**Kick-off: bench-top teaching robot**

Our customers supply training equipment to colleges and technical schools. They want an educational five-axis robot arm with an electric gripper, on which students learn to program, measure and maintain a robot. Plan for 300 a year. It is a middle-priced product: cost matters, but it must last for years of lessons.

**Performance**
- Payload: 1 kg, held at the finger tips, anywhere in reach.
- Reach: at least 540 mm from the base axis to the tips. It must also pick from its own bench, fingers straight down, at 350 mm.
- Travel: base 280°; shoulder from 30° below level to 115° above; elbow and wrist pitch 115° either way; roll one full turn either way.
- Speed: the base turns 180° in 10 s; shoulder and elbow turn 90° in 4 s.
- Return to a taught point within ±1 mm.
- Jaws stay parallel and open at least 55 mm.
- Mass: no more than 12.5 kg, so that one person can carry it.

**What it fits**
- Benches with six M8 threads on a 207 mm circle.
- The existing controller: 12 V motor outputs of up to 6 A, with a current limit for each axis, through one 50-pin D connector. Its cable is 10 mm thick. A 50 N tug on it must not reach the conductors.

**Use**
- Dry classrooms, several hours a day, with no compressed air.
- Students will drive it into its limits and stall it.
- When the stop button cuts the power, the arm must not fall and the gripper must not drop its part.
- Students must be able to see how each motor moves its joint.
- A school technician services it with hand tools.

**Making it**
We machine, cut and form sheet, weld, print prototypes and assemble in house. Outside suppliers cover castings, forgings, extrusions, plastic and rubber mouldings, gears, springs, heat treatment, finishing, electronics and catalogue parts.

---

**What 1 kg at arm's length asks**

I take 221 mm from shoulder to elbow and from elbow to wrist, and 143 mm from wrist to tips. With the shoulder 16 mm ahead of the base axis, reach is 16 + 221 + 221 + 143 = 601 mm.

The shoulder stands 349 mm above the bench. With the hand down and its tips on the bench, the wrist is 206 mm below the shoulder. The straight arm then reaches 16 + √(442² − 206²) = 407 mm, with the shoulder 28° below level. I allow 31°.

My mass estimates, to be weighed later, are 1.8 kg for the upper arm, 0.85 kg for the forearm and 0.95 kg for the hand.

**Where the motors go**

The obvious layout puts a motor at each joint. Even at 540 mm reach, with links of 190 mm, the shoulder would carry 5.1 N m from the payload, 3.5 from the hand, 0.8 from an elbow motor and 3.0 from two wrist motors. That is 12.4 N m before the links weigh anything, and my shoulder drive is rated at 11.5.

So one motor sits in the base and four in the turning body. Only the gripper's motor travels with the hand. Belts run along the arm in plain view.

The belts pass the joints at 1:1, so forearm and hand keep their angle to the bench when the shoulder moves alone. Their moments go through the belts to the body. The shoulder motor carries only (1 + 0.95 + 0.85) × 9.81 × 0.221, plus the upper arm at mid-length: 8.0 N m. The elbow carries 5.1 N m by the same sum. The price is that the controller must coordinate the motors.

**An arm that folds through itself**

Each link is a pair of 4 mm plates of 5052 aluminium. They are 178 mm apart inside at the body, 144 at the upper arm and 116 at the forearm. The forearm swings between the upper arm's plates, either way. A single-sided arm would need fewer plates, but each belt pull would twist it.

Laser cutting suits 300 sets a year. Bearing seats are reamed afterwards in one jig, which fixes the belt centres.

**Torque, with less play at the base**

The three large axes each have the same 12 V gearmotor: 0.106 N m at stall, 127.1:1. I count 66% for its gearhead, 97% for each later stage, and a third of stall as the steady rating.

| Axis | Total ratio | Needed steadily | Rated | Stall |
|---|---|---|---|---|
| Base | 635:1 | acceleration and friction only | 14.4 N m | 43 N m |
| Shoulder | 508:1 | 8.0 N m | 11.5 N m | 35 N m |
| Elbow | 508:1 | 5.1 N m | 10.8 N m | 32 N m |
| Pitch | 124:1 | 1.4 N m from payload | 3 N m | 6 N m |
| Roll | 124:1 | 0.5 N m with the payload 50 mm off centre | 3 N m | 6 N m |

Strain-wave gears would remove play everywhere, but they belong in a dearer product. Spur gears do the job and can be seen.

Gravity does not load the base gear to one side, so a second, sprung gear takes up its backlash. A stall on the stop puts 43 / 0.048 = 900 N on its teeth. At 6 mm wide, module 0.8 and a form factor of 0.45, that is about 420 MPa. Hence hardened and tempered 42CrMo4, with 750 MPa at yield.

The shoulder's 18-tooth pinion sees 35 / 0.036 = 970 N, or about 520 MPa over 6 mm at module 1. Pinions and 72-tooth gears are C45 with induction-hardened teeth. The pinions have D bores, so their set screws carry no torque.

Without stops, the shoulder would drive the upper arm onto the wrist motors, which it clears by only 1.4 mm at −35°. So a 16 mm stud on each upper arm plate meets the edge of the body plate, in front at −33° and on top at 133°. The shoulder's stall brings 35 N m, an elbow stalled on its own stop 32 more and the weight 8.0. That is 75 N m, or 75 / 0.045 = 1,670 N. Even if one stud takes it all, 15 mm off its plate, it pulls 1,670 × 15 / 8 = 3,130 N in its M5 screw, whose proof load is about 8 kN.

The stretched arm tips the base by about 15 N m, taking each link at mid-length. Two ball bearings 39 mm apart would take that as 400 N each. A needle thrust bearing carries the weight. The shaft is hollow, 13 mm inside, for the 10 mm cable.

**Pitch and roll from two fixed motors**

Two belt lines turn two side mitre gears, which mesh with a third on the roll sleeve. Turned together they pitch the hand; opposed, they roll it. Both motors share each load.

At 6 A they would stall at 2 × 0.106 × 65.5 × 1.9 × 0.66 × 0.97⁴ = 15.4 N m. With the losses further along, that puts up to 465 N in the 6 mm belts, on pulleys of 18.1 mm pitch radius. I set the current limit at 2.4 A, which gives 6 N m and up to 186 N, the most I allow these belts.

**A gripper that holds without power**

A motor turns an M6 × 1 screw. Its brass nut pulls two cranked links, and two outer links keep the fingers parallel. Sliding jaws would travel straight, but need long guides that dirt can jam. Mine move about 5 mm along the hand as they close.

At rated current each pad presses with about 54 N. With a friction of 0.5, two pads hold 54 N against a 10 N payload. The thread's lead angle is about 3.4°, under the friction angle of about 6° for greased brass on steel, so the nut cannot drive the screw back.

**Making 300 a year**

- The drum is sand cast in A356: flange, bolt pads and cable rib come in one piece, without the cost of a die. A closed drum would hide the base motor, so a window of about 44 by 68 mm is cast in front of it. Both ends are then turned.
- Rods, hubs and spacers are turned from bar. Pulleys are cut from toothed stock, which saves cutting teeth.
- The fingers and the links that carry them are milled from 6061.
- Encoder housings and cam discs, six of each per arm, repay ABS moulds. Their walls get 1° of draft.
- Motors, belts, mitre gears, bearings, switches and connectors are bought.

Eight dowels locate the body plates and motor plates on the floor, and so set the gear centres. Each plate has one round hole and one slot for its two dowels, so their spacing is not critical.

**Forty-six wires and five joints**

Six motors need 12 cores, six encoders 24 and five home switches 10: 46 of the plug's 50. The main cable is clamped in the drum's foot and rises through the base shaft to a connector block. The arm cable keeps to the middle lane between the belts, with a loop at the elbow. A coiled cord serves the roll. Every lead ends in a push-on terminal or keyed plug.

**Building and repairing it**

The base is built first, then the motor plates. The wrist and gripper are a bench assembly. The arm grows outward from its middle: endless belts are laid round loose pulleys and slid on with them, then the plates close it. The wrist motors go in from the sides, then the body plates, and last the wrist motors' encoders, the circlips and the cam discs. Rollers in slots tighten the long belts. Once the nut is off, the gripper's screw and motor slide out backward as one cartridge. Changing an inner belt means opening the arm.

**Check against the brief**

- Payload 1 kg: met on rated torque, with masses estimated.
- Reach: met, 601 mm; 407 mm on the bench.
- Travel: met. Base 310°, shoulder −31° to +130°, elbow and pitch ±130°, roll ±570°.
- Speed: to be tested. The planned 20°/s and 26.3°/s give 9 s and 3.4 s, but need 2,120 to 2,230 rpm from the loaded motors.
- ±1 mm: to be tested. Gravity keeps shoulder and elbow gears on one flank, but their play can shift the wrist by 0.7 and 1.5 mm when a link passes the vertical. I expect a miss there. So the controller must approach taught points from one side, which costs time; how much that mends is to be measured. Play inside the gearheads, the base's too, comes on top and isn't known yet. The mitre gears add 0.5 mm of play at the tips.
- Jaws: met, parallel, 65 mm.
- Mass: 11.3 kg as drawn, but not shown for release. Brakes and guards may bring it to 12.5 kg, with nothing to spare, so drum or floor must get lighter.
- Bench, plug and 12 V supply: met, with six 8.5 mm holes on a 207 mm circle, a 50-pin D plug and motors of 6 A at most. Whether the existing controller can coordinate the motors and approach points from one side is still to be asked.
- 50 N cable tug: to be tested.
- Power cut: the gripper holds. The arm has no brakes and relies on gearhead friction, so this is to be tested with 1 kg. But a 66% gearhead still runs backward at about 2 − 1/0.66 = 48%, so I expect a fall.
- Driven into its limits: missed at the roll, which has no stop of its own and relies on the controller's limits. Base, shoulder, elbow and pitch have stops, to be tested in a stall. On the shoulder's lower stop, the upper arm clears the wrist motors by 4.8 mm when they are in mid-slot. The gripper bridge's rails see an estimated 170 MPa in a stall, to be tested. A stalled arm motor turns 12 × 6 = 72 W into heat, so its safe stall time must be worked out and the controller set to cut it off. Its gearhead's maker must confirm 0.106 × 127.1 × 0.66 = 8.9 N m.
- Visible drives: met. The base motor shows in the drum's window, and its gears above the drum. The arm's other drives can be seen between the plates, but open gears and belts can pinch fingers, so lessons need a marked zone.
- Service with hand tools: met for motors and switches. Inner belts are slow to change, and a technician has yet to try it with hand tools. Pressed-in bearings would need a press, so each arm must come with a draw bolt and sleeves for them, which aren't in the model yet.
- Years of daily lessons: to be tested.
- Price: not costed.

**What comes next**

None of this is in the model below yet. All of it holds up release.

1. Put spring-applied brakes on motors 2 to 5, the shoulder's for over 8.0 / 508 = 0.016 N m at the rotor, and settle whether the controller can release them over spare pins.
2. Cover gears and belts with clear guards as far as the folding links allow. Guards and brakes may add 1.2 kg, so make drum or floor lighter too. Ask the buyer how students are kept clear of the gaps that remain.
3. Fit a roll stop for 6 N m of stall that allows over one turn either way. A fixed pin alone leaves the hand less than one turn in all, and each loose dog adds less than one more. Over two turns in all therefore take two loose dogs, which have to find room round the roll sleeve.
4. Measure the error at taught points that are approached from one side. If it exceeds 1 mm, shoulder and elbow need sprung gears like the base's, or the gearheads less play.

design.py (build123d, millimetres) builds the pieces and their assembly, and ends with product, the parts list, where each made piece names the folder of its shop programs. Its other words: bodies: what moves as one, the first standing still; joins: how the copies of a body hold; joints: a tree, each at 0 in the pose drawn; loops: pins that close a linkage; couples: gears, screws, belts and cables; followers: pushed along until they touch; cables: drawn only; order: each copy with the way it comes from, and how far; show: about six seconds of the product at work; stands: false if it is held, hung or bolted down; mounted: what a wall, door or bench holds; yearly: how many are made in a year; spec: the ratings, loads, sizes and flows of such a product; drives: what moves each axis; tools: tool points with their payload. Part 1 of 4:

FILE: design.py
import functools
import math
from collections import namedtuple

from build123d import *


# Sizes in _W are widths or distances from the arm's middle plane, those in _TURN are angles; the left side is -y.
LEFT, RIGHT = 1, -1
SIDES = (LEFT, RIGHT)

# Axes
SHOULDER_X = -16  # ahead of the base axis
SHOULDER_Z = 349  # above the bench
LINK = 221  # shoulder to elbow, and elbow to wrist
BASE_SWING = 155
SHOULDER_LOW, SHOULDER_HIGH = -31, 130
SHOULDER_STOPPED = (-33, 133)  # where its studs meet the body plates
ELBOW_SWING = 130
PITCH_SWING = 130
ROLL_SWING = 570
OVERRUN = 3  # of elbow and pitch, from the end of the range to the stop

SHOULDER_POSE = 65.5  # above the level
ELBOW_POSE = 128  # folded down
PITCH_POSE = -58.5  # raised against the forearm
CABLE_AZIMUTH = 290  # the back of the base
BASE_FRONT = CABLE_AZIMUTH - 180

# Threads
PITCH = {2: 0.4, 3: 0.5, 4: 0.7, 5: 0.8, 6: 1, 20: 1}  # coarse, but for the bearing nut
CLEAR = {2: 2.4, 3: 3.4, 4: 4.5, 5: 5.5, 6: 6.6}  # clearance holes, ISO 273 medium
SUNK_HEAD = 2.24  # ISO 10642 head, in diameters
EDGE = 0.5  # lead-in on turned pieces

# Bearings: bore, outside, width, flange diameter, flange width
F6901 = (12, 24, 6, 26.5, 1.5)  # joints
F6801 = (12, 21, 5, 23, 1.1)  # pulleys
F6802 = (15, 24, 5, 26, 1.1)  # roll
B6804 = (20, 32, 7, 0, 0)  # base
CROSS_BUSH = (8, 10, 5.5, 15, 1)  # cross shaft, PTFE-lined
LEAD_BUSH = (6, 8, 6, 0, 0)  # lead screw, PTFE-lined
THRUST = (20, 35, 4)  # AXK 2035 with two washers
LEAD_THRUST = (6, 12, 4.5)  # F6-12M, one on each side of the lead screw's collar
BEARING_FIT = 0.01  # interference in the seat
DOWEL_FIT = 0.02
DOWEL_D, DOWEL_L = 4, 12  # locate the plates that carry the gears
DOWEL_SEAT = DOWEL_D + 0.02  # each plate slips over its two dowels with a round hole and a slot of this width
DOWEL_SLOT = 4.6  # its length, in line with the round hole
PULLEY_BORE = F6801[1] - BEARING_FIT

# Gearmotors; the boss is the pilot round the shaft, and the screws lie about the motor's own axis, which is offset from it
Motor = namedtuple("Motor", "head_d head_l can_l offset shaft_d shaft_l flat boss_d boss_h thread screw_r screw_turns")
ARM_MOTOR = Motor(50, 33, 56, 12, 8, 24, 1, 16, 5, 5, 19, (120, 240))
WRIST_MOTOR = Motor(50, 33, 56, 12, 6.35, 15, 0.5, 12, 3, 5, 19, (90, 270))
GRIP_MOTOR = Motor(40, 26, 47, 0, 5, 9.5, 0.5, 15, 2, 3, 14, (60, 180, 300))
FLAT_START = 0.3  # above the boss
CAN_D = 40
ROTOR_D = 4
LAST_GEAR_D = 21
ARM_GEARHEAD, WRIST_GEARHEAD, GRIP_GEARHEAD = 127.1, 65.5, 19.5  # ratios
MOTOR_LUGS, LUG_R, LUG_Z = (-22, 22), 21.5, 1  # two tabs that lie along the can
TIE_FROM_END, GEARHEAD_TIE_Z = 25, 10  # the cable's tie on each can, and a second one on the gripper's gearhead

# Tabs 2.8 x 0.5 of motors and switches, and their push-on terminals
LUG = (0.5, 2.8, 7.5)  # thickness, width, length
LUG_BARE = 1.3  # between a tab's root and its terminal
TERMINAL, BARREL = (2, 4, 6.5), (2, 5.5)

# Encoder housings
ENCODER_D, ENCODER_H = 43, 12
ENCODER_SCREW_Y = 16
ENCODER_WALL, ENCODER_BOSS_D = 1.8, 7
TABS = (90, 0, 0, 0, 0, 0)  # where the tab of each points

# Encoder boards and discs
BOARD_D, BOARD_T, BOARD_HOLE = 38.6, 1.6, 7
TAB_W, TAB_R = 14, 27  # the tab that carries the socket
SOCKET_R = 23.5
SENSOR_R, SENSOR_TURN = 11, 52.5  # two slotted sensors, 1 3/4 blades apart
SENSOR, SENSOR_GAP = (6, 4, 5), (3, 3.5)  # length, width and height; width and depth of the slot
BLADES = 6
BLADE_D, BLADE_T, BLADE_H = 23, 1.2, 4.6  # the blades hang from the rim of a web
BLADE_Z = 8.5  # the web's back, above the motor's rear face
BLADE_HUB = (12, 7, 5.2)  # length, width, height
BLADE_SCREW_Z = 3.2

# Drum
FLANGE_R, FLANGE_T = 119, 13
PAD_T, PAD_W = 16, 36  # raised pads round the bolt holes
CAST_R = 2.5  # in the casting's inside corners
BOLT_R, BOLT_HOLE = 103.5, 8.5  # M8 on a circle of 207
DRUM_FOOT_R, DRUM_TOP_R, DRUM_H = 88, 82, 182
RIB_R, RIB_D, RIB_H = 87, 18, 42  # over the cable's way out
DRUM_WINDOW, DRUM_WINDOW_Z = (68, 44, 8), 130  # in front of the base motor: height, width, corner radius; its middle
NOTCH_W, NOTCH_H = 14, 14
MAIN_CABLE_D = 10

# Inside of the drum
FOOT_WALL, TOP_WALL = 5.2, 4
LEDGE_R, LEDGE_H = 72.5, 10  # under the top plate
DRUM_SCREW_R, DRUM_THREAD = 77.2, 8
CLAMP_R = 93  # place of the cable clamp
CLAMP_L, CLAMP_W, CLAMP_T = 42, 14, 4
CLAMP_SCREW_Y, CLAMP_THREAD = 14, 5
CLAMP_SQUEEZE = 0.8  # of the cable's jacket
CLAMP_SEAT = NOTCH_H - MAIN_CABLE_D + CLAMP_SQUEEZE

# Base joint
TOP_Z, TOP_T, TOP_SPIGOT = 180, 8, 2  # top plate
HOUSING_D, HOUSING_L, HOUSING_WEB = 38, 48, 2
HOUSING_FLANGE_D, HOUSING_FLANGE_T, HOUSING_SCREW_R = 60, 4, 24
BASE_SHAFT_BORE, BASE_SEAT_D = 13, 22
BASE_JOURNAL_D = B6804[0] - 0.01  # g6: it slides into the inner rings
BASE_HEAD = (27, 3)  # of the shaft: diameter, height
LOCK_NUT = (32, 9.6, 27)  # GUK M20 x 1: diameter, height, and the face that bears on the inner ring
BASE_CAM_R, CAM_PIN_D, BASE_CAM_L, BASE_SWITCH_TURN = 37, 8, 12, 120
STOP_R, STOP_D, STOP_TURN = 76, 6, BASE_SWING + 5
STOP_L, STRIKER_L = 14, 22  # they meet low, near the top plate

# Base gears
BASE_MODULE, BASE_TEETH, BASE_PINION_TEETH = 0.8, 120, 24
BASE_MESH = BASE_MODULE * (BASE_TEETH + BASE_PINION_TEETH) / 2
BASE_GEAR_T, SCISSOR_T, BASE_PINION_T = 6, 2.9, 9
BASE_HUB_D, BASE_GEAR_SCREW_R = 56, 24
SPRING_R = 36.5  # place of the two springs between the gears
WINDING_HOLE = 3  # through floor and gears, for a pin that keeps the springs wound until the pinion meshes
SPRING_D, SPRING_WIRE = 4.5, 0.7
SPRING_L, SPRING_FREE = 14, 18  # fitted and free length
POCKET_W, POCKET_DEEP, POCKET_SLACK = 9, 2.4, 2

# Body
PLATE_T = 4  # body, upper arm and forearm
BODY_W, UPPER_W, FORE_W = 89, 72, 58  # inner faces of the plates
BODY_REAR = 111  # behind the base axis
BODY_R, BODY_CORNER_R = 28, 22  # front and rear corners
FLOOR_Z, FLOOR_T = 205, 10
FLOOR_TOP = FLOOR_Z + FLOOR_T
FLOOR_SCREWS_X = (-84, 7, 98)
BAR_AT, BAR_D = (76, 17), 10  # the cross bar, from the shoulder
MOTOR_WINDOW_D = 48
POST_TURN, POST_SCREWS_R = -27, (38, 75)  # the screws of a motor post, about the shoulder

# Inside of the body
PLATE_THREAD = 10
MOTOR_PLATE_W = 52
FOOT_L, FOOT_X = 28, 70  # a motor plate's foot
FOOT_SCREW_W, FOOT_SCREWS_X, FOOT_DOWELS_X = 71, (7, 60), (20, 47)
FLOOR_DOWELS_X, FLOOR_DOWEL_DEEP = (-64, 78), 9.5
ACCESS_D, MOTOR_ACCESS_TURN, DRUM_ACCESS_TURN = 10, 241, 8  # in the floor, over the base motor's screws and the drum's
POST_R, POST_W, POST_FOOT = 91, 16, 8
POST_H = BODY_W - MOTOR_PLATE_W - PLATE_T
BRACKET_W, BRACKET_T, BRACKET_R = 22, 3, 27  # brackets of the wrist motors
BRACKET_FOOT, BRACKET_SCREW_X, BRACKET_SCREW_W, BRACKET_SLIDE = 21.5, 19, 5.5, 6
JUNCTION = (16, 104, 18)  # connector block
JUNCTION_X, JUNCTION_SCREW_Y = 96, 57

# Spur gears of shoulder and elbow
MODULE, PRESSURE, BACKLASH = 1, 20, 0.06
GEAR_TEETH, GEAR_T = 72, 6
PINION_TEETH, PINION_T = 18, 7
PINION_HUB = (14, 7)  # diameter, length
PINION_DRILL = 5.8  # for the broach that cuts the D
MESH = MODULE * (GEAR_TEETH + PINION_TEETH) / 2
CROSS_TURN = -70  # the cross shaft, about the shoulder
CROSS_PINION_W, SHOULDER_PINION_W, ELBOW_GEAR_W = 57.1, 71.8, 58
PILOT_D, JOINT_SCREW_R = 25, 19  # spigot and screws of gears, pulleys and link plates
QUENCH_PLAY = 0.05  # in the bore of a hardened gear

# GT belts, rubber with glass cords: pitch, rubber inside and outside the cords, height of the round teeth
Toothing = namedtuple("Toothing", "pitch land back tooth")
GT3, GT5 = Toothing(3, 0.38, 0.9, 1.14), Toothing(5, 0.57, 1.3, 1.93)
MOTOR_BELT_W, NARROW, WIDE = 9, 6, 15  # motor, wrist and elbow belts
MOTOR_TRACK, UPPER_TRACK, FORE_TRACK, ELBOW_TRACK = 12, 25.5, 35.5, 50  # from the middle plane

# Pulleys and rollers
MOTOR_TEETH, WRIST_TEETH, ELBOW_TEETH = (20, GT3), (38, GT3), (34, GT5)
GROOVE_PLAY = 0.05  # round a belt's tooth
IDLER_L = 26  # over its bearings
IDLER_FLANGE_D, IDLER_FLANGE_T = 41, 1
IDLER_INSET = F6801[4] + IDLER_FLANGE_T
SPACER_D, SPACER_L, END_PLAY = 15, 10, 0.05
STACK_W = 1.5 * SPACER_L + IDLER_L  # where the wrist pulleys end, on all three shafts
ROLLER_D = {NARROW: 20, WIDE: 32}  # no less than the smallest pulley that each belt takes
ROLLER_RIM, ROLLER_RIM_H = 1.5, 2
ROLLER_ROOM = 1  # beside the belt
WRIST_DRIVE_AT = (-50, -88.5)  # the wrist motors' shafts, from the shoulder: a belt of 291
WRIST_MOTOR_AT = (WRIST_DRIVE_AT[0], WRIST_DRIVE_AT[1] - WRIST_MOTOR.offset)
BODY_FRONT = SHOULDER_X + WRIST_MOTOR_AT[0] - BODY_R

# Links; places are (along, across) from the joint that the link starts at
UPPER_R, ELBOW_R, FORE_R = 34, 30, 28  # round ends of the plates
HUB_D, HUB_T = 64, 11
ELBOW_ROD_AT = (84, 8)  # rollers of the elbow belts
WRIST_ROD_AT = (152, -15.4)  # rollers of the wrist belts
TIE_ROD_AT = (163, 3)
FORE_ROD_AT = (59, -8.5)
TAKE_UP, LET_OFF = 3, 8  # travel of a roller rod in its slots; the take-up is 1.1 of belt or more
ELBOW_STOP, ELBOW_STOP_HOLE = (12, 14), 4.2  # a stud that the right forearm plate meets either way
SHOULDER_STOP, SHOULDER_STOP_HOLE = (16, 17), 5.2  # a stud on each upper arm plate, which meets the front and top edges of the body plate
CLIP_AT = (133, 18)  # the clip of the switches' lead in the forearm
ARM_CABLE_D, SWITCH_LEAD_D, SWITCH_WIRE_D = 7, 4, 1
TIE_ROD_TIE_TURN, FORE_TIE_TURN, WIRE_TIES_W = 120, 30, (35, 64)  # cable ties on the rods
WIRE_HOLE, GROMMET_D, GROMMET_BORE = 6, 8.5, 4.5  # a push-on terminal passes
GROMMET_SEAT = (10, 3.55)  # drilled under the top plate, to leave the thickness of the other plates

# Shafts and rods
SHAFT_D, SHAFT_FLAT, SHAFT_THREAD = 12, 1, 9
SHAFT_END = 6.5  # past the plates
SHAFT_GROOVE = (11.5, 1.1)  # for DIN 471 12 x 1
DISC_FLAT_L, SCREW_FLAT_L = 4, 8
SMALL_FLAT, SMALL_FLAT_L = 0.5, 6
NOSE_D = 15.5  # shoulders that bear on an inner ring
HUB_THREAD_R = 18  # where a set screw's thread ends
ROD_D, TIE_ROD_D, ROD_THREAD = 10, 8, 10
ROD_GROOVE = (8, 1.05)  # for DIN 6799 8

# Circlips, DIN 471
CIRCLIP_T = 1  # ring thickness
CIRCLIP_LUG = 3.3  # height of the lugs, across the ring
CIRCLIP_B = 1.8  # ring's width opposite the gap
CIRCLIP_HOLE = 1.7  # plier holes
CIRCLIP_WIDE = 3.4  # width of a lug, along the ring
CIRCLIP_GROOVE = 11.5  # groove diameter
CIRCLIP_GAP = 3.3  # gap between the lugs, fitted

# Cam discs
DISC_D, DISC_H, DISC_RIM_Z = 55, 10, 7
DISC_RECESS = (11, 1)  # for the screw's head
DISC_WALL, TRACK_WALL, DISC_HUB_D = 2.5, 1.5, 15
TRACK_R, TRACK_Z, LOBE_R, LOBE_REACH = 24, 1, 14, 27.4  # the cam under the rim
SHOULDER_LOBE, JOINT_LOBE = 180, 90  # where flats and lobes point on their links
DRAFT, MOULD_R = 1, 0.7  # of moulded pieces; the radius lies in inside corners

# Home switches
HOME_SWITCH_HX = -8.6  # lever's hinge along x
HOME_SWITCH_HY = 7.6  # lever's hinge above the mounting holes
HOME_SWITCH_REACH = 16  # lever's length from its hinge
HOME_SWITCH_LIFT = 12.5  # lever's slope at rest
HOME_SWITCH_WIDE = 3.6  # lever width
HOME_SWITCH_ROLLER = 4.8  # roller diameter, 0 for a plain lever
HOME_SWITCH_RISE = 3.4  # roller's axis above the lever
HOME_SWITCH_L = 19.8  # case length
HOME_SWITCH_H = 10.2  # case height
HOME_SWITCH_T = 6.4  # case thickness
HOME_SWITCH_BELOW = 2.9  # mounting holes above the case's foot
HOME_SWITCH_PITCH = 9.5  # between the mounting holes
HOME_SWITCH_HOLE = 2.35  # mounting hole
HOME_SWITCH_PX = -2.5  # plunger from the middle, along x
HOME_SWITCH_PD = 2  # plunger diameter
HOME_SWITCH_TX = [-8, 0.8, 8]  # terminals along x
HOME_SWITCH_EYE = 1.2  # hole in the terminal, 0 for none
SWITCH_ROLLER_X, SWITCH_PRESSED = 6.5, 14.4  # the pressed roller's crown, from the mounting holes
SWITCH_SLIDE = 1  # either way: each switch is set on its cam to 0.4 past its click
SWITCH_HOLE, NUT_PLATE = 2 + 2 * SWITCH_SLIDE, (16, 7, 3)
SHOULDER_SWITCH_TURN, JOINT_SWITCH_TURN = 241, 186  # about their joints

# Wrist
MITRE_MODULE, MITRE_TEETH, MITRE_FACE, MITRE_HUB_D = 1.5, 32, 8, 38
MITRE_FRONT, MITRE_WEB, MITRE_BACK = 19, 26, 32  # from the wrist's middle
MITRE_SCREW_Z = (MITRE_WEB + MITRE_BACK) / 2
MITRE_FLAT = (MITRE_BACK - 0.5 - SMALL_FLAT_L, MITRE_BACK - 0.5)
MITRE_THINNING = 0.04  # of each tooth: 0.08 of backlash, 0.5 at the finger tips
SHIM = (12, 18, 0.5)  # on each side of a side gear; they are chosen to set its mesh
STRIKER_W, PITCH_STRIKER, PITCH_STOP_R = 51.5, (5, 30), 21  # a pin across the pitch shaft meets two studs on the right forearm plate
PITCH_STOP = (10, 9)  # diameter, length; their screws are sunk, under the cam disc
WIRE_WAY, WIRE_WAY_W = (3, 2), 12.5  # a groove under the left side gear for the roll switch's wires: width and depth, inner end
CROSS_BARREL = (38, 30)  # diameter, length
CROSS_FLAT, CROSS_SEAT = 12, 17  # its flats for the roll bearings and the switch plate
ROLL_SHOULDER = CROSS_FLAT + F6802[4]
SLEEVE_FLANGE = (56, 4)  # diameter, thickness
SLEEVE_END, SLEEVE_SCREW_R = 34, 24
ROLL_SWITCH_X, ROLL_CAM_X = 12.6, 31
SWITCH_PLATE_T, SWITCH_PLATE_SCREWS = 3, ((-3, -7), (-3, 7))
MOTOR_FLANGE = (60, 10)  # diameter, thickness
FLANGE_NOSE_D, FLANGE_NOSE_WALL, KEY_HOLE = 18, 1.5, 3.5  # it centres the motor and shuts the thrust bearings in
GRIP_MOTOR_X = -MITRE_BACK - SLEEVE_FLANGE[1] - MOTOR_FLANGE[1]

# Gripper bridge; x runs from the wrist's middle to the tips
BRIDGE_X = ROLL_SHOULDER + 1
BRIDGE_PIN_D, BRIDGE_PIN_X, BRIDGE_PIN_Y = 5, 22.5, 8.2  # two spring pins that lie in notches of the roll sleeve
STEM_T, NECK_Y, CHEEK_Y, RAIL_Y = 20, 13, 17.5, 22
NECK_CHAMFER = 2  # the rear corners pass the tips of the roll switch's screws
ROOT_X = (30, 36)  # the cheeks widen to the rails between the roll switch's roller and the window's corners
WINDOW_X, WINDOW_Y = 37, 16  # where the nut runs
WING_X, WING_Y = (67, 86), 52
WING_T, WING_STEP = 14, 26
SLOT_X, SLOT_T = 61, 8.2  # for the finger links
PIVOT_X, PIVOT_Y, PIVOT_GAP = 76.5, 32, 13

# Links and fingers
FINGER_LINK, FINGER_LINK_W, FINGER_LINK_T = 40, 9, 8
CRANK, CRANK_TURN = 21.5, -84  # short arm of an inner link
SHUT = -30  # angle of the links when the pads meet
OPENING = 65  # between the pads
PULL_L, PULL_W, PULL_T, PULL_Z = 25, 10, 3, 10.1
FINGER_L, FINGER_TIP, FINGER_R, FINGER_SLOT = 32, 5, 5, 7
PAD, PAD_R = (17, 14, 5), 1
PIN_D, PIN_PLAY, BUSH_D = 4, 0.04, 6
PIN_HEAD = (7, 1)  # diameter, height
PIN_GROOVE = (3.2, 0.65)  # for DIN 6799 3.2

# Lead screw and nut
LEAD_D, LEAD_PITCH, LEAD_PLAY, SCREW_WAY = 6, 1, 0.03, 7.5
LEAD_X, LEAD_THREAD_X, LEAD_NOSE_D = (-35.5, 65), (36, 62), 4.5  # its ends and its thread's; the plain nose beyond
COLLAR, COLLAR_X = (10, 2.5), -22
THRUST_X = (COLLAR_X - LEAD_THRUST[2], COLLAR_X + COLLAR[1] + LEAD_THRUST[2])  # the outer faces of the thrust bearings
LEAD_TIP_THREAD = 8  # M3, for the washer that stops the nut when the gripper is open
COUPLING, COUPLING_X = (14, 15), -43.5
COUPLING_SCREWS = ((3, GRIP_MOTOR.shaft_d), (11.5, LEAD_D))  # place and bore of each set screw
NUT_L, NUT_R, NUT_PIN_Y = 8, 2, 11

# 50-pin D plug (DD-50) and the coiled cable, lying on the bench
PLUG_AT, PLUG_TURN = (-173, 14), 66
HOOD, JACK_SCREWS = (32, 67, 20), 61
HOOD_EAR, HOOD_BACK = 13, (54, 48)  # length of the ears; width behind them, and at the cable
COIL_TIES_AT = ((-252, -111, 245), (-56, -212, 42))  # x, y and heading of the cable
STRANDS = ((0, 14.9), (5.1, 6.05), (-5.1, 6.05))  # top, inner and outer turn in a tie

UP, DOWN = (Align.CENTER, Align.CENTER, Align.MIN), (Align.CENTER, Align.CENTER, Align.MAX)
FLIP = Rot(180, 0, 0)
RADIAL = Rot(0, 90, 0)  # turns z onto x


def polar(r, angle, at=(0, 0)):
    return at[0] + r * math.cos(math.radians(angle)), at[1] + r * math.sin(math.radians(angle))


def ring(r, count, start=0):
    return [polar(r, start + 360 * k / count) for k in range(count)]


def placed(place, *spots):
    """Where spots of a placed piece lie, in the plane."""
    return [tuple((place * Pos(*spot)).position)[:2] for spot in spots]


def pitch_r(teeth):
    count, form = teeth
    return count * form.pitch / (2 * math.pi)


def motor_screws(size):
    return [polar(size.screw_r, turn, (size.offset, 0)) for turn in size.screw_turns]


def flat_x(size):
    """How far the flat of a motor's shaft lies from its axis."""
    return size.shaft_d / 2 - size.flat


def switch_place(reach, turn):
    """A home switch whose roller is pressed by a cam of that reach about the origin."""
    return Rot(0, 0, turn + 90) * Pos(-SWITCH_ROLLER_X, -reach - SWITCH_PRESSED)


SWITCH_SCREWS = [(-HOME_SWITCH_PITCH / 2, 0), (HOME_SWITCH_PITCH / 2, 0)]
SWITCH_WIRES = (15.5, -9)
BASE_SWITCH = switch_place(BASE_CAM_R + CAM_PIN_D / 2, BASE_SWITCH_TURN)
SHOULDER_SWITCH = switch_place(LOBE_REACH, SHOULDER_SWITCH_TURN)
JOINT_SWITCH = Pos(LINK, 0) * switch_place(LOBE_REACH, JOINT_SWITCH_TURN)
ROLL_SWITCH = Pos(ROLL_SWITCH_X, 0) * Rot(0, 0, -90) * Pos(-SWITCH_ROLLER_X, 0)
MOTOR_SCREWS, WRIST_SCREWS, GRIP_SCREWS = motor_screws(ARM_MOTOR), motor_screws(WRIST_MOTOR), motor_screws(GRIP_MOTOR)
BASE_MOTOR = Pos(BASE_MESH, 0) * Rot(0, 0, 180)
SHOULDER_MOTOR = Rot(0, 0, POST_TURN) * Pos(MESH, 0)
ELBOW_MOTOR = Rot(0, 0, CROSS_TURN) * Pos(MESH + MODULE * PINION_TEETH, 0)
CROSS_AT, POST_AT = polar(MESH, CROSS_TURN), polar(POST_R, POST_TURN)
JOINT_SCREWS = ring(JOINT_SCREW_R, 4, 45)
DRUM_SCREWS, HOUSING_SCREWS, BASE_GEAR_SCREWS = ring(DRUM_SCREW_R, 6, 30), ring(HOUSING_SCREW_R, 4, 45), ring(BASE_GEAR_SCREW_R, 4, 45)
BENCH_BOLTS = ring(BOLT_R, 6, 30)
STOPS = [polar(STOP_R, -STOP_TURN), polar(STOP_R, STOP_TURN)]
FOOT_SCREWS = [(SHOULDER_X + x, side * -FOOT_SCREW_W) for side in SIDES for x in FOOT_SCREWS_X]
FOOT_DOWELS = [(SHOULDER_X + x, side * -FOOT_SCREW_W) for side in SIDES for x in FOOT_DOWELS_X]
BRACKET_SCREWS = [(SHOULDER_X + WRIST_DRIVE_AT[0] + way * BRACKET_SCREW_X, side * -BRACKET_SCREW_W) for side in SIDES for way in (-1, 1)]
BASE_CAM_AT, WINDING_AT = polar(BASE_CAM_R, BASE_SWITCH_TURN), polar(-BASE_CAM_R, BASE_SWITCH_TURN)
TURRET = Rot(0, 0, 180)
ACCESS_HOLES = [polar(math.hypot(*placed(BASE_MOTOR, *MOTOR_SCREWS)[0]), MOTOR_ACCESS_TURN), polar(DRUM_SCREW_R, DRUM_ACCESS_TURN)]
JUNCTION_SCREWS = [(JUNCTION_X, -JUNCTION_SCREW_Y), (JUNCTION_X, JUNCTION_SCREW_Y)]
PLATE_FOOT_SCREWS = [(x - SHOULDER_X, FLOOR_Z + FLOOR_T / 2 - SHOULDER_Z) for x in FLOOR_SCREWS_X]
PLATE_DOWELS = [(x - SHOULDER_X, FLOOR_Z + FLOOR_T / 2 - SHOULDER_Z) for x in FLOOR_DOWELS_X]
PLATE_SLOT = Pos(*PLATE_DOWELS[1])
POST_SCREWS = [polar(r, POST_TURN) for r in POST_SCREWS_R]
SLEEVE_SCREWS = ring(SLEEVE_SCREW_R, 4, 45)
BRIDGE_PINS = [(BRIDGE_PIN_X, side * BRIDGE_PIN_Y) for side in SIDES]
ELBOW_STOP_AT = (LINK - (FORE_R + ELBOW_STOP[0] / 2) / math.sin(math.radians(ELBOW_SWING + OVERRUN)), 0)
PITCH_STOP_TURN = PITCH_SWING + OVERRUN + math.degrees(math.asin((PITCH_STOP[0] + PITCH_STRIKER[0]) / 2 / PITCH_STOP_R))
PITCH_STOPS = [polar(PITCH_STOP_R, way * PITCH_STOP_TURN, (LINK, 0)) for way in (-1, 1)]
BODY_SLOPE = math.degrees(math.atan2(-WRIST_MOTOR_AT[1], -WRIST_MOTOR_AT[0]))  # of the body plate's front edge
SHOULDER_STOP_TURN = (SHOULDER_STOPPED[1] - SHOULDER_STOPPED[0] - BODY_SLOPE) / 2  # from square to an edge, when the stud meets it
SHOULDER_STOP_AT = polar((BODY_R + SHOULDER_STOP[0] / 2) / math.cos(math.radians(SHOULDER_STOP_TURN)),
                         SHOULDER_STOPPED[0] + BODY_SLOPE + SHOULDER_STOP_TURN - 90)

# The shut gripper, left half
KNUCKLE = polar(FINGER_LINK, SHUT, (PIVOT_X, PIVOT_Y))
CRANK_END = polar(CRANK, SHUT + CRANK_TURN, (PIVOT_X, PIVOT_Y))
PULL_TURN = math.degrees(math.asin((CRANK_END[1] - NUT_PIN_Y) / PULL_L))
NUT_X = polar(-PULL_L, PULL_TURN, CRANK_END)[0]
OPEN = math.degrees(math.asin(math.sin(math.radians(SHUT)) + OPENING / 2 / FINGER_LINK))
NUT_STROKE = polar(CRANK, OPEN + CRANK_TURN, (PIVOT_X, PIVOT_Y))[0] - CRANK_END[0]
FINGER_FACE = PAD[2] + 0.05 - KNUCKLE[1]
BUSH_L = PULL_Z + PULL_T + 0.2 - FINGER_LINK_T / 2


# ---------------------------------------------------------------- sketches and cutters

def turned(outside, bore=(), edge=EDGE):
    """Half the section of a turned piece. outside and bore read z, diameter, z, diameter, ... z; edges that stand out are broken."""

    def flank(steps, out):
        zs, rs, points = steps[::2], [d / 2 for d in steps[1::2]], []
        for k, r in enumerate(rs):
            for z, way, j in ((zs[k], 1, k - 1), (zs[k + 1], -1, k + 1)):
                step = (r - rs[j]) * out if 0 <= j < len(rs) else math.inf
                c = min(edge, (zs[k + 1] - zs[k]) / 3, step / 2)
                points += [(r - out * c, z), (r, z + way * c)][::way] if r and c >= 0.2 else [(r, z)]
        return points

    with BuildSketch(Plane.XZ) as half:
        Polygon(*flank(outside, 1), *flank(bore or (outside[0], 0, outside[-1]), -1)[::-1], align=None)
    return half.sketch


def rounded(*corners, on=Plane.XY):
    """An outline through corners (x, y, radius), counter-clockwise."""
    with BuildSketch(on) as outline:
        Polygon(*[c[:2] for c in corners], align=None)
        for x, y, r in corners:
            if r:
                fillet(outline.vertices().sort_by_distance((x, y, 0))[0], r)
    return outline.sketch


def tapered_link(length, r0, r1):
    """A link along x with round ends."""
    lean = math.degrees(math.asin((r0 - r1) / length))
    a, b = polar(r0, 90 - lean), polar(r1, 90 - lean, (length, 0))
    with BuildSketch() as outline:
        with BuildLine():
            Line(a, b)
            ThreePointArc(b, (length + r1, 0), (b[0], -b[1]))
            Line((b[0], -b[1]), (a[0], -a[1]))
            ThreePointArc((a[0], -a[1]), (-r0, 0), a)
        make_face()
    return outline.sketch


def half_tooth(r, module, teeth, backlash):
    """Half the angle of an involute tooth at radius r."""
    involute = lambda a: math.tan(a) - a
    base = module * teeth / 2 * math.cos(math.radians(PRESSURE))
    return math.degrees((math.pi / 2 - backlash / module) / teeth
                        + involute(math.radians(PRESSURE)) - involute(math.acos(min(1, base / r))))


@functools.cache
def tooth_gaps(module, teeth):
    """What the hob takes from a blank; a tooth points along x."""
    root, tip = module * (teeth / 2 - 1.25), module * (teeth / 2 + 1.2)
    start = max(root, module * teeth / 2 * math.cos(math.radians(PRESSURE)))
    flank = [polar(r, 180 / teeth - half_tooth(r, module, teeth, BACKLASH)) for r in (root, start, (start + tip) / 2, tip)]
    other = [(x, -y) for x, y in flank]
    with BuildSketch() as gap:
        with BuildLine():
            for side in (flank, other):
                ThreePointArc(*side[1:])
                if start > root:
                    Line(*side[:2])
            Line(flank[0], other[0])
            Line(flank[-1], other[-1])
        make_face()
    return Sketch([Rot(0, 0, (k + 0.5) * 360 / teeth) * gap.face() for k in range(teeth)])


def pulley_d(teeth):
    return round(2 * (pitch_r(teeth) - teeth[1].land) - GROOVE_PLAY, 1)


def pulley_gaps(teeth, z=0):
    """The round grooves of a pulley; a tooth points along x."""
    count, form = teeth
    with BuildSketch(Plane.XY.offset(z)) as gaps:
        with PolarLocations(pitch_r(teeth) - form.land, count, 180 / count):
            Circle(form.tooth + GROOVE_PLAY)
    return gaps.sketch


def d_bore():
    """The section of an arm motor's shaft, with its flat toward +x."""
    with BuildSketch() as bore:
        Circle(ARM_MOTOR.shaft_d / 2)
        with Locations((flat_x(ARM_MOTOR), 0)):
            Rectangle(ARM_MOTOR.shaft_d, ARM_MOTOR.shaft_d, align=(Align.MIN, Align.CENTER), mode=Mode.SUBTRACT)
    return bore.sketch


def drill_depth(d, depth):
    """How far the full tap drill goes under a thread of that depth."""
    return depth + 3 * PITCH[d]


@functools.cache
def tapped(d, depth):
    """A blind tapped hole, from z = 0 down."""
    core, deep = (d - PITCH[d]) / 2, drill_depth(d, depth)
    with BuildPart() as hole:
        with BuildSketch(Plane.XZ):
            Polygon((0, 0), (0, -deep - 0.6 * core), (core, -deep), (core, -depth), (d / 2, -depth), (d / 2, 0), align=None)
        revolve()
    return hole.part


def through(d, *spots):
    """Holes right through the piece being built, along z."""
    with Locations(*spots):
        Hole(d / 2)


def countersunk(d, z, *spots):
    with Locations(*[(x, y, z) for x, y in spots]):
        CounterSinkHole(CLEAR[d] / 2, SUNK_HEAD * d / 2, counter_sink_angle=90)


def dowel_slot(place):
    """The seat of a plate's second dowel: it keeps the plate from turning, and is free along x"""
    with BuildSketch(Plane(place)) as slot:
        SlotOverall(DOWEL_SLOT, DOWEL_SEAT)
    return slot.sketch


def switch_holes(switch):
    through(SWITCH_HOLE, *placed(switch, *SWITCH_SCREWS))
    through(WIRE_HOLE, *placed(switch, SWITCH_WIRES))


def set_screw_hole(d, z, reach):
    """A tapped hole from the bore out along x."""
    with Locations(Pos(0, 0, z) * RADIAL):
        Cylinder(d / 2, reach, align=UP, mode=Mode.SUBTRACT)


def flat(x, z0, z1, turn=0):
    """A flat on a shaft along z, at x from its axis."""
    with Locations(Rot(0, 0, turn) * Pos(x, 0, (z0 + z1) / 2)):
        Box(20, 60, abs(z1 - z0), align=(Align.MIN, Align.CENTER, Align.CENTER), mode=Mode.SUBTRACT)


def groove(size, *places):
    """Grooves (diameter, width) for clips, centred on places along z."""
    for z in places:
        with BuildSketch(Plane.XZ) as cut:
            with Locations((size[0] / 2, z)):
                Rectangle(3, size[1], align=(Align.MIN, Align.CENTER))
        revolve(cut.sketch, mode=Mode.SUBTRACT)


def tap_ends(d, depth, w):
    with Locations(Pos(0, 0, w), FLIP * Pos(0, 0, w)):
        add(tapped(d, depth), mode=Mode.SUBTRACT)


# ---------------------------------------------------------------- base

def drum_r(z):
    return DRUM_FOOT_R + (DRUM_TOP_R - DRUM_FOOT_R) * (z - FLANGE_T) / (DRUM_H - FLANGE_T)


def drum_section(flange, low=0, high=DRUM_H, inset=0):
    """Half the outside of the drum, on a flange of that thickness; the rim has its draft."""
    rim = FLANGE_R - inset
    return rounded((0, low, 0), (rim - 0.03 * low, low, 0), (rim - 0.03 * flange, flange, 3), (drum_r(flange) - inset, flange, 4),
                   (drum_r(high) - inset, high, 0), (0, high, 0), on=Plane.XZ)


def drum_room(low=0, high=DRUM_H, ledge=LEDGE_R):
    """Half the hollow of the drum, with the ledge for the top plate's screws."""
    under = DRUM_H - LEDGE_H
    return rounded((0, low, 0), (drum_r(low) - FOOT_WALL, low, 0), (drum_r(under - 20) - TOP_WALL, under - 20, 10),
                   (ledge, under + 2 * (LEDGE_R - ledge), 0), (ledge, high, 0), (0, high, 0), on=Plane.XZ)


def drum_body(low=0, high=DRUM_H):
    """The solid drum with its bolt pads and the rib over the cable."""
    with BuildPart() as pad:
        half = [(PAD_W / 2 + 4, 1, 0), (PAD_W / 2 + 4, FLANGE_T - 0.1, 0), (PAD_W / 2 + 1, FLANGE_T - 0.1, CAST_R),
                (PAD_W / 2 - 2, PAD_T + 6, 0)]
        extrude(rounded(*half, *[(-y, z, r) for y, z, r in half[::-1]], on=Plane.YZ.offset(DRUM_FOOT_R - 12)), FLANGE_R, dir=(1, 0, 0))
        revolve(drum_section(PAD_T, inset=0.5), mode=Mode.INTERSECT)
    foot = RIB_D / 2 + 1
    rib = rounded((0, 1, 0), (foot + 4, 1, 0), (foot + 4, FLANGE_T - 0.1, 0), (foot, FLANGE_T - 0.1, CAST_R), (RIB_D / 2, RIB_H, 7),
                  (0, RIB_H, 0), on=Plane.XZ)
    with BuildPart() as body:
        revolve(drum_section(FLANGE_T, low, high))
        with PolarLocations(0, 6, 30):
            add(pad.part)
        with Locations((RIB_R, 0, 0)):
            add(revolve(rib, mode=Mode.PRIVATE))
    return body.part


def clamp_seat():
    with BuildSketch() as seat:
        with Locations((CLAMP_R, 0)):
            SlotOverall(CLAMP_L + 0.6, CLAMP_W + 0.6, rotation=90)
    return seat.sketch


def drum_window():
    """What the core keeps open in the wall; it narrows outward by its draft."""
    with BuildPart() as window:
        with BuildSketch():
            RectangleRounded(*DRUM_WINDOW)
        extrude(amount=20, taper=2)
    return window.part


def make_drum():
    with BuildPart() as drum:
        add(drum_body())
        revolve(drum_room(), mode=Mode.SUBTRACT)
        chamfer(drum.edges().group_by(Axis.Z)[0] + drum.edges().group_by(Axis.Z)[-1], EDGE)
        through(BOLT_HOLE, *BENCH_BOLTS)  # M8 bench bolts
        chamfer(drum.edges(Select.LAST).filter_by(GeomType.CIRCLE), EDGE)
        with Locations((FLANGE_R - 20, 0, 0)):
            Box(60, NOTCH_W, NOTCH_H, align=UP, mode=Mode.SUBTRACT)
        extrude(clamp_seat(), CLAMP_SEAT, mode=Mode.SUBTRACT)
        with Locations(*[Pos(CLAMP_R, side * CLAMP_SCREW_Y, CLAMP_SEAT) * FLIP for side in SIDES]):
            add(tapped(3, CLAMP_THREAD), mode=Mode.SUBTRACT)
        with Locations(*[(x, y, DRUM_H) for x, y in DRUM_SCREWS]):
            add(tapped(4, DRUM_THREAD), mode=Mode.SUBTRACT)
        with Locations(Pos(5 - LEDGE_R, 0, DRUM_WINDOW_Z) * Rot(0, -90, 0)):
            add(drum_window(), mode=Mode.SUBTRACT)
    return drum.part


def make_cable_clamp():
    with BuildPart() as clamp:
        with BuildSketch():
            SlotOverall(CLAMP_L, CLAMP_W, rotation=90)
        extrude(amount=CLAMP_T)
        countersunk(3, CLAMP_T, (0, -CLAMP_SCREW_Y), (0, CLAMP_SCREW_Y))
    return clamp.part


def make_top_plate():
    with BuildPart() as plate:
        revolve(turned((0, 2 * LEDGE_R - 0.1, TOP_SPIGOT, 2 * DRUM_TOP_R, TOP_T), (0, HOUSING_D, TOP_T)))
        through(CLEAR[4], *DRUM_SCREWS)
        through(4, *HOUSING_SCREWS)
        through(ARM_MOTOR.boss_d, *placed(BASE_MOTOR, (0, 0)))
        through(CLEAR[5], *placed(BASE_MOTOR, *MOTOR_SCREWS))
        switch_holes(BASE_SWITCH)
        with Locations(*placed(BASE_SWITCH, SWITCH_WIRES)):
            r, deep = GROMMET_SEAT[0] / 2, GROMMET_SEAT[1]
            add(revolve(rounded((0, 0, 0), (r, 0, 0), (r, deep, 0), (0, deep + 0.6 * r, 0), on=Plane.XZ), mode=Mode.PRIVATE),
                mode=Mode.SUBTRACT)
        through(STOP_D - DOWEL_FIT, *STOPS)
    return plate.part


def make_bearing_housing():
    with BuildPart() as housing:
        revolve(turned((-HOUSING_L, HOUSING_D - 0.03, 0, HOUSING_FLANGE_D, HOUSING_FLANGE_T),
                       (-HOUSING_L, B6804[1] - BEARING_FIT, -HOUSING_WEB, 25, HOUSING_FLANGE_T)))
        countersunk(4, HOUSING_FLANGE_T, *HOUSING_SCREWS)
    return housing.part


def bearing_spacer(outside, bore):
    length = HOUSING_L - HOUSING_WEB - 2 * B6804[2]
    with BuildPart() as spacer:
        revolve(turned((0, outside, length), (0, bore, length), 0.3))
    return spacer.part


def make_outer_spacer():
    return bearing_spacer(B6804[1] - 0.2, 28)


def make_inner_spacer():
    return bearing_spacer(23.5, B6804[0] + 0.2)


BASE_NUT_Z = TOP_Z + TOP_T - HOUSING_L - LOCK_NUT[1]
BASE_SHAFT_Z, BASE_THREAD_L = BASE_NUT_Z - 2, 14
THRUST_Z = TOP_Z + TOP_T + HOUSING_FLANGE_T
BASE_GEAR_Z = THRUST_Z + THRUST[2]
BASE_GEAR_H, SCISSOR_Z = FLOOR_Z - BASE_GEAR_Z, BASE_GEAR_Z + BASE_GEAR_T


def make_base_shaft():
    """Hollow, for the cable; pressed into floor and gear, with M20x1 for the lock nut"""
    low, seat, top = BASE_SHAFT_Z - FLOOR_TOP, THRUST_Z + THRUST[2] + 1 - FLOOR_TOP, BASE_HEAD[1]
    with BuildPart() as shaft:
        revolve(turned((low, BASE_JOURNAL_D, seat, BASE_SEAT_D + 0.04, 0, BASE_HEAD[0], top), (low, BASE_SHAFT_BORE, top)))
    return shaft.part


def spring_pockets(z, way):
    """Two pockets that each bear on one end of a spring."""
    with BuildSketch(Plane.XY.offset(z)) as pockets:
        with PolarLocations(SPRING_R, 2):
            with Locations((0, way * POCKET_SLACK / 2)):
                RectangleRounded(POCKET_W, SPRING_L + POCKET_SLACK, 2)
    return pockets.sketch


def make_base_gear():
    """It stands on the thrust bearing, and its hub bears the floor; a stall on the stop puts 420 MPa in its teeth"""
    with BuildPart() as gear:
        revolve(turned((0, BASE_MODULE * (BASE_TEETH + 2), BASE_GEAR_T, BASE_HUB_D - 0.05, BASE_GEAR_H), (0, BASE_SEAT_D, BASE_GEAR_H), 0.3))
        extrude(spring_pockets(BASE_GEAR_T, 1), -POCKET_DEEP, mode=Mode.SUBTRACT)
        through(4, *BASE_GEAR_SCREWS)
        through(CAM_PIN_D - DOWEL_FIT, BASE_CAM_AT)
        through(WINDING_HOLE, WINDING_AT)
        extrude(tooth_gaps(BASE_MODULE, BASE_TEETH), BASE_GEAR_T, dir=(0, 0, 1), mode=Mode.SUBTRACT)
    return gear.part


def make_scissor_gear():
    """Shut in between base gear and floor, and sprung against the gear, it takes up the backlash"""
    with BuildPart() as gear:
        revolve(turned((0, BASE_MODULE * (BASE_TEETH + 2), SCISSOR_T), (0, BASE_HUB_D, SCISSOR_T), 0.3))
        extrude(spring_pockets(0, -1), SCISSOR_T, mode=Mode.SUBTRACT)
        through(WINDING_HOLE, WINDING_AT)
        extrude(tooth_gaps(BASE_MODULE, BASE_TEETH), SCISSOR_T, dir=(0, 0, 1), mode=Mode.SUBTRACT)
    return gear.part


def make_gear_spring():
    with BuildPart() as spring:
        Cylinder(SPRING_D / 2, SPRING_L, align=UP)
        Hole(SPRING_D / 2 - SPRING_WIRE)
    return spring.part


def pinion_blank(module, teeth, width):
    length = width + PINION_HUB[1]
    with BuildPart() as blank:
        revolve(turned((0, module * (teeth + 2), width, PINION_HUB[0], length), edge=0.3))
        with Locations(FLIP, Pos(0, 0, length)):
            CounterSinkHole(PINION_DRILL / 2, ARM_MOTOR.shaft_d / 2 + 0.3, length, counter_sink_angle=90)
    return blank.part


def pinion(module, teeth, width):
    """Its D bore carries the torque, and the set screw only keeps it in place; the teeth are induction hardened."""
    with BuildPart() as gear:
        add(pinion_blank(module, teeth, width))
        extrude(d_bore(), width + PINION_HUB[1], mode=Mode.SUBTRACT)
        set_screw_hole(4, width + PINION_HUB[1] / 2, PINION_HUB[0])
        extrude(tooth_gaps(module, teeth), width, dir=(0, 0, 1), mode=Mode.SUBTRACT)
    return gear.part


def make_base_pinion():
    return pinion(BASE_MODULE, BASE_PINION_TEETH, BASE_PINION_T)


# ---------------------------------------------------------------- body

def make_floor():
    with BuildPart() as floor:
        with Locations((BODY_FRONT, 0, 0)):
            Box(BODY_REAR - BODY_FRONT, 2 * BODY_W, FLOOR_T, align=(Align.MIN, Align.CENTER, Align.MIN))
        through(BASE_SEAT_D, (0, 0))
        through(CLEAR[4], *BASE_GEAR_SCREWS)
        through(STOP_D - DOWEL_FIT, (-STOP_R, 0))
        through(5, *FOOT_SCREWS)
        through(4, *BRACKET_SCREWS, *JUNCTION_SCREWS)
        through(DOWEL_D - DOWEL_FIT, *FOOT_DOWELS)
        through(WINDING_HOLE, *placed(TURRET, WINDING_AT))
        through(ACCESS_D, *ACCESS_HOLES)  # turning the body brings them over each screw
        with Locations(*[Pos(x, -side * BODY_W, FLOOR_T / 2) * Rot(90 * side, 0, 0) for side in SIDES for x in FLOOR_DOWELS_X]):
            Cylinder((DOWEL_D - DOWEL_FIT) / 2, FLOOR_DOWEL_DEEP, align=DOWN, mode=Mode.SUBTRACT)
        with Locations(*[Pos(x, -side * BODY_W, FLOOR_T / 2) * Rot(90 * side, 0, 0) for side in SIDES for x in FLOOR_SCREWS_X]):
            add(tapped(4, PLATE_THREAD), mode=Mode.SUBTRACT)
    return floor.part


def make_body_plate():
    slope = math.atan2(-WRIST_MOTOR_AT[1], -WRIST_MOTOR_AT[0])
    front, rear, foot = BODY_FRONT - SHOULDER_X, BODY_REAR - SHOULDER_X, FLOOR_Z - SHOULDER_Z
    knee, brow = WRIST_MOTOR_AT[1] + BODY_R * math.tan(math.pi / 4 - slope / 2), -BODY_R * math.tan(slope / 2)
    with BuildPart() as plate:
        extrude(rounded((front, foot, 2), (rear, foot, 2), (rear, BODY_R, BODY_CORNER_R), (brow, BODY_R, BODY_R), (front, knee, BODY_R)),
                PLATE_T)
        with BuildSketch():  # the wrist motor's window, with a way for its cable
            with Locations(WRIST_MOTOR_AT):
                Circle(MOTOR_WINDOW_D / 2)
                with Locations((0, -SOCKET_R)):
                    Circle(4.5)
        extrude(amount=PLATE_T, mode=Mode.SUBTRACT)
        through(F6901[1] - BEARING_FIT, (0, 0))
        through(CLEAR[4], BAR_AT, *PLATE_FOOT_SCREWS)
        through(DOWEL_SEAT, PLATE_DOWELS[0])
        extrude(dowel_slot(PLATE_SLOT), PLATE_T, mode=Mode.SUBTRACT)
        through(CLEAR[5], *POST_SCREWS)
        switch_holes(SHOULDER_SWITCH)
    return plate.part


def rod(d, w):
    with BuildPart() as bar:
        revolve(turned((-w, d, w), edge=0.3))
        tap_ends(4, ROD_THREAD, w)
    return bar.part


def make_cross_bar():
    return rod(BAR_D, BODY_W)


def make_motor_post():
    """Stays a motor plate against the body plate; x is the radius from the shoulder"""
    start, inner, outer = POST_SCREWS_R[0] - 5, POST_R - POST_W / 2, POST_R + POST_W / 2
    with BuildPart() as post:
        extrude(rounded((start, 0, 0), (outer, 0, 0), (outer, POST_H, 0), (inner, POST_H, 0), (inner, POST_FOOT, 5.5),
                        (start, POST_FOOT, 0)), POST_W / 2, both=True)
        with Locations(*[Pos(r, 0, 0) * Rot(-90, 0, 0) for r in POST_SCREWS_R]):
            Cylinder(2.5, POST_FOOT, align=UP, mode=Mode.SUBTRACT)
        with Locations(Pos(POST_R, POST_H, 0) * Rot(-90, 0, 0)):
            add(tapped(5, PLATE_THREAD), mode=Mode.SUBTRACT)
    return post.part


def bent_foot(t, length, y, x0):
    """The section of a foot that is bent toward +z from an upright t thick, and stands on y."""
    with BuildSketch(Plane(origin=(x0, y, 0), x_dir=(0, 1, 0), z_dir=(1, 0, 0))) as foot:
        with BuildLine():
            CenterArc((2 * t, 2 * t), 2 * t, 180, 90)
            CenterArc((2 * t, 2 * t), t, 180, 90)
            Line((2 * t, 0), (2 * t, t))
            Polyline((0, 2 * t), (0, length), (t, length), (t, 2 * t))
        make_face()
    return foot.sketch


FOOT_Y = FLOOR_TOP - SHOULDER_Z


def on_sole(x, way=1):
    """A place under the foot of a motor plate, which is bent toward +z (way 1) or -z; its z points into the foot."""
    return Pos(x, FOOT_Y, way * (FOOT_SCREW_W - MOTOR_PLATE_W)) * Rot(-90, 0, 0)


def motor_plate(top, motor):
    """An upright that carries a motor and one bush of the cross shaft; their seats are reamed from the dowelled foot"""
    knee = FOOT_Y + 2 * PLATE_T
    with BuildPart() as plate:
        extrude(rounded((0, knee, 0), (FOOT_X, knee, 0), (FOOT_X, knee + 20, 10), *top), PLATE_T)
        extrude(bent_foot(PLATE_T, FOOT_L, FOOT_Y, 0), FOOT_X, dir=(1, 0, 0))
        through(CROSS_BUSH[1], CROSS_AT)
        through(ARM_MOTOR.boss_d, *placed(motor, (0, 0)))
        through(CLEAR[5], POST_AT, *placed(motor, *MOTOR_SCREWS))
        for d, places in ((CLEAR[5], FOOT_SCREWS_X), (DOWEL_SEAT, FOOT_DOWELS_X[:1])):
            with Locations(*[on_sole(x) for x in places]):
                Cylinder(d / 2, PLATE_T, align=UP, mode=Mode.SUBTRACT)
        extrude(dowel_slot(on_sole(FOOT_DOWELS_X[1])), PLATE_T, mode=Mode.SUBTRACT)
    return plate.part


def make_shoulder_motor_plate():
    return motor_plate([(94, -44, 12), (68, 2, 10), (44, -2, 10), (0, -41, 10)], SHOULDER_MOTOR)


def make_elbow_motor_plate():
    with BuildPart() as plate:
        add(mirror(motor_plate([(98, -31, 9), (0, -31, 10)], ELBOW_MOTOR), Plane.XY, mode=Mode.PRIVATE))
    return plate.part


BRACKET_FOOT_Y = FOOT_Y - WRIST_DRIVE_AT[1]


def make_wrist_motor_bracket():
    """Slides in its slots to tighten the belt; the origin is the motor's shaft"""
    knee = BRACKET_FOOT_Y + 2 * BRACKET_T
    with BuildPart() as bracket:
        with BuildSketch():
            with Locations((0, -WRIST_MOTOR.offset)):
                Circle(BRACKET_R)
                Rectangle(2 * BRACKET_R, -WRIST_MOTOR.offset - knee, align=(Align.CENTER, Align.MAX))
        extrude(amount=BRACKET_T)
        extrude(bent_foot(BRACKET_T, BRACKET_FOOT, BRACKET_FOOT_Y, -BRACKET_R), 2 * BRACKET_R, dir=(1, 0, 0))
        through(WRIST_MOTOR.boss_d, (0, 0))
        through(CLEAR[5], *placed(Rot(0, 0, -90), *WRIST_SCREWS))
        with BuildSketch(Plane.XZ.offset(-BRACKET_FOOT_Y)):
            with Locations(*[(x, BRACKET_W - BRACKET_SCREW_W) for x in (-BRACKET_SCREW_X, BRACKET_SCREW_X)]):
                SlotCenterToCenter(BRACKET_SLIDE, CLEAR[4])
        extrude(amount=-BRACKET_T, mode=Mode.SUBTRACT)
    return bracket.part


def make_pinion():
    return pinion(MODULE, PINION_TEETH, PINION_T)


CROSS_END = CROSS_PINION_W + PINION_T + PINION_HUB[1]


def make_cross_shaft():
    """Shares the elbow drive between the two sides; its pinions stand against the flanges of its bushes"""
    with BuildPart() as shaft:
        revolve(turned((-CROSS_END, ARM_MOTOR.shaft_d, CROSS_END)))
        for side in SIDES:
            flat(flat_x(ARM_MOTOR), side * CROSS_PINION_W, side * CROSS_END)
    return shaft.part


# ---------------------------------------------------------------- arm

def clip_w(plate_w):
    """The outer face of the bearing in a plate, where the circlip lies."""
    return plate_w - F6901[4] + F6901[2]


def shaft_end(plate_w):
    return plate_w + PLATE_T + SHAFT_END


def finish_shaft_ends(plate_w, turn=0):
    """Circlip grooves, and a flat and a thread for each cam disc."""
    end = shaft_end(plate_w)
    groove(SHAFT_GROOVE, *[side * (clip_w(plate_w) + SHAFT_GROOVE[1] / 2) for side in SIDES])
    for side in SIDES:
        flat(SHAFT_D / 2 - SHAFT_FLAT, side * (end - DISC_FLAT_L), side * end, turn)
    tap_ends(4, SHAFT_THREAD, end)


def joint_shaft(plate_w, screw_w):
    with BuildPart() as shaft:
        revolve(turned((-shaft_end(plate_w), SHAFT_D, shaft_end(plate_w))))
        finish_shaft_ends(plate_w)
        for side in SIDES:
            flat(SHAFT_D / 2 - SHAFT_FLAT, side * screw_w - SCREW_FLAT_L / 2, side * screw_w + SCREW_FLAT_L / 2)
    return shaft.part


HUB_W = UPPER_W + PLATE_T


def make_shoulder_shaft():
    return joint_shaft(BODY_W, HUB_W + HUB_T / 2)


def make_elbow_shaft():
    return joint_shaft(UPPER_W, ELBOW_TRACK)

def make_shoulder_hub():
    """Ties an upper arm plate to the shoulder shaft; its spigot centres plate and gear."""
    nose, tip = ELBOW_GEAR_W + GEAR_T + F6801[4] + END_PLAY - HUB_W, BODY_W - F6901[4] - HUB_W
    with BuildPart() as hub:
        revolve(turned((nose, NOSE_D, -PLATE_T - GEAR_T, PILOT_D - 0.03, 0, HUB_D, HUB_T, NOSE_D, tip), (nose, SHAFT_D, tip)))
        through(4, *JOINT_SCREWS)
        set_screw_hole(6, HUB_T / 2, HUB_D)
        with Locations(Pos(HUB_THREAD_R, 0, HUB_T / 2) * RADIAL):
            Cylinder(CLEAR[6] / 2, HUB_D, align=UP, mode=Mode.SUBTRACT)
    return hub.part


def make_joint_gear():
    """Its teeth are induction hardened; the bore has room to move in the quench, and the countersunk screws centre it."""
    with BuildPart() as gear:
        revolve(turned((0, MODULE * (GEAR_TEETH + 2), GEAR_T), (0, PILOT_D + QUENCH_PLAY, GEAR_T), 0.3))
        countersunk(4, GEAR_T, *JOINT_SCREWS)
        extrude(tooth_gaps(MODULE, GEAR_TEETH), GEAR_T, dir=(0, 0, 1), mode=Mode.SUBTRACT)
    return gear.part


PULLEY_W = STACK_W + F6801[4]


def make_elbow_drive_pulley():
    """Runs free on the shoulder shaft, and carries a joint gear"""
    teeth = ELBOW_GEAR_W - PULLEY_W
    with BuildPart() as pulley:
        revolve(turned((0, pulley_d(ELBOW_TEETH), teeth, PILOT_D - 0.03, teeth + GEAR_T), (0, PULLEY_BORE, teeth + GEAR_T), 0.3))
        through(4, *JOINT_SCREWS)
        extrude(pulley_gaps(ELBOW_TEETH), teeth, dir=(0, 0, 1), mode=Mode.SUBTRACT)
    return pulley.part


def make_forearm_pulley():
    """Ties a forearm plate to the elbow shaft"""
    nose, teeth, tip = STACK_W + END_PLAY - PULLEY_W, FORE_W - PULLEY_W, UPPER_W - F6901[4] - PULLEY_W
    with BuildPart() as pulley:
        revolve(turned((nose, NOSE_D, 0, pulley_d(ELBOW_TEETH), teeth, PILOT_D - 0.03, teeth + PLATE_T, NOSE_D, tip), (nose, SHAFT_D, tip),
                       0.3))
        through(4, *JOINT_SCREWS)
        set_screw_hole(5, ELBOW_TRACK - PULLEY_W, pulley_d(ELBOW_TEETH))
        with Locations(Pos(HUB_THREAD_R, 0, ELBOW_TRACK - PULLEY_W) * RADIAL):
            Cylinder(CLEAR[5] / 2, HUB_D, align=UP, mode=Mode.SUBTRACT)
        extrude(pulley_gaps(ELBOW_TEETH), teeth, dir=(0, 0, 1), mode=Mode.SUBTRACT)
    return pulley.part


def make_double_pulley():
    """Hands a wrist drive on from one belt to the next"""
    length = IDLER_L - 2 * IDLER_INSET
    with BuildPart() as pulley:
        revolve(turned((0, pulley_d(WRIST_TEETH), length), (0, PULLEY_BORE, length), 0.3))
        extrude(pulley_gaps(WRIST_TEETH), length, dir=(0, 0, 1), mode=Mode.SUBTRACT)
    return pulley.part


def make_pulley_flange():
    """Lies under the flange of a pulley's bearing"""
    with BuildPart() as flange:
        Cylinder(IDLER_FLANGE_D / 2, IDLER_FLANGE_T, align=UP)
        Hole(F6801[1] / 2 + 0.1)
    return flange.part


def spacer(length):
    with BuildPart() as tube:
        revolve(turned((END_PLAY / 2, SPACER_D, length - END_PLAY / 2), (END_PLAY / 2, SHAFT_D + 0.2, length - END_PLAY / 2), 0.2))
    return tube.part


def make_short_spacer():
    return spacer(SPACER_L)


def make_long_spacer():
    return spacer(3 * SPACER_L)


def tension_slot(at, way):
    """A slot across a link for a roller rod, which tightens its belts toward way."""
    with BuildSketch() as slot:
        with Locations((at[0], at[1] + way * (TAKE_UP - LET_OFF) / 2)):
            SlotCenterToCenter(TAKE_UP + LET_OFF, CLEAR[4], rotation=90)
    extrude(slot.sketch, PLATE_T, mode=Mode.SUBTRACT)


def make_upper_arm_plate():
    with BuildPart() as plate:
        extrude(tapered_link(LINK, UPPER_R, ELBOW_R), PLATE_T)
        through(PILOT_D, (0, 0))
        through(F6901[1] - BEARING_FIT, (LINK, 0))
        through(CLEAR[4], *JOINT_SCREWS, TIE_ROD_AT)
        through(ELBOW_STOP_HOLE, ELBOW_STOP_AT)
        through(SHOULDER_STOP_HOLE, SHOULDER_STOP_AT)
        tension_slot(ELBOW_ROD_AT, -1)
        tension_slot(WRIST_ROD_AT, 1)
        switch_holes(JOINT_SWITCH)
    return plate.part
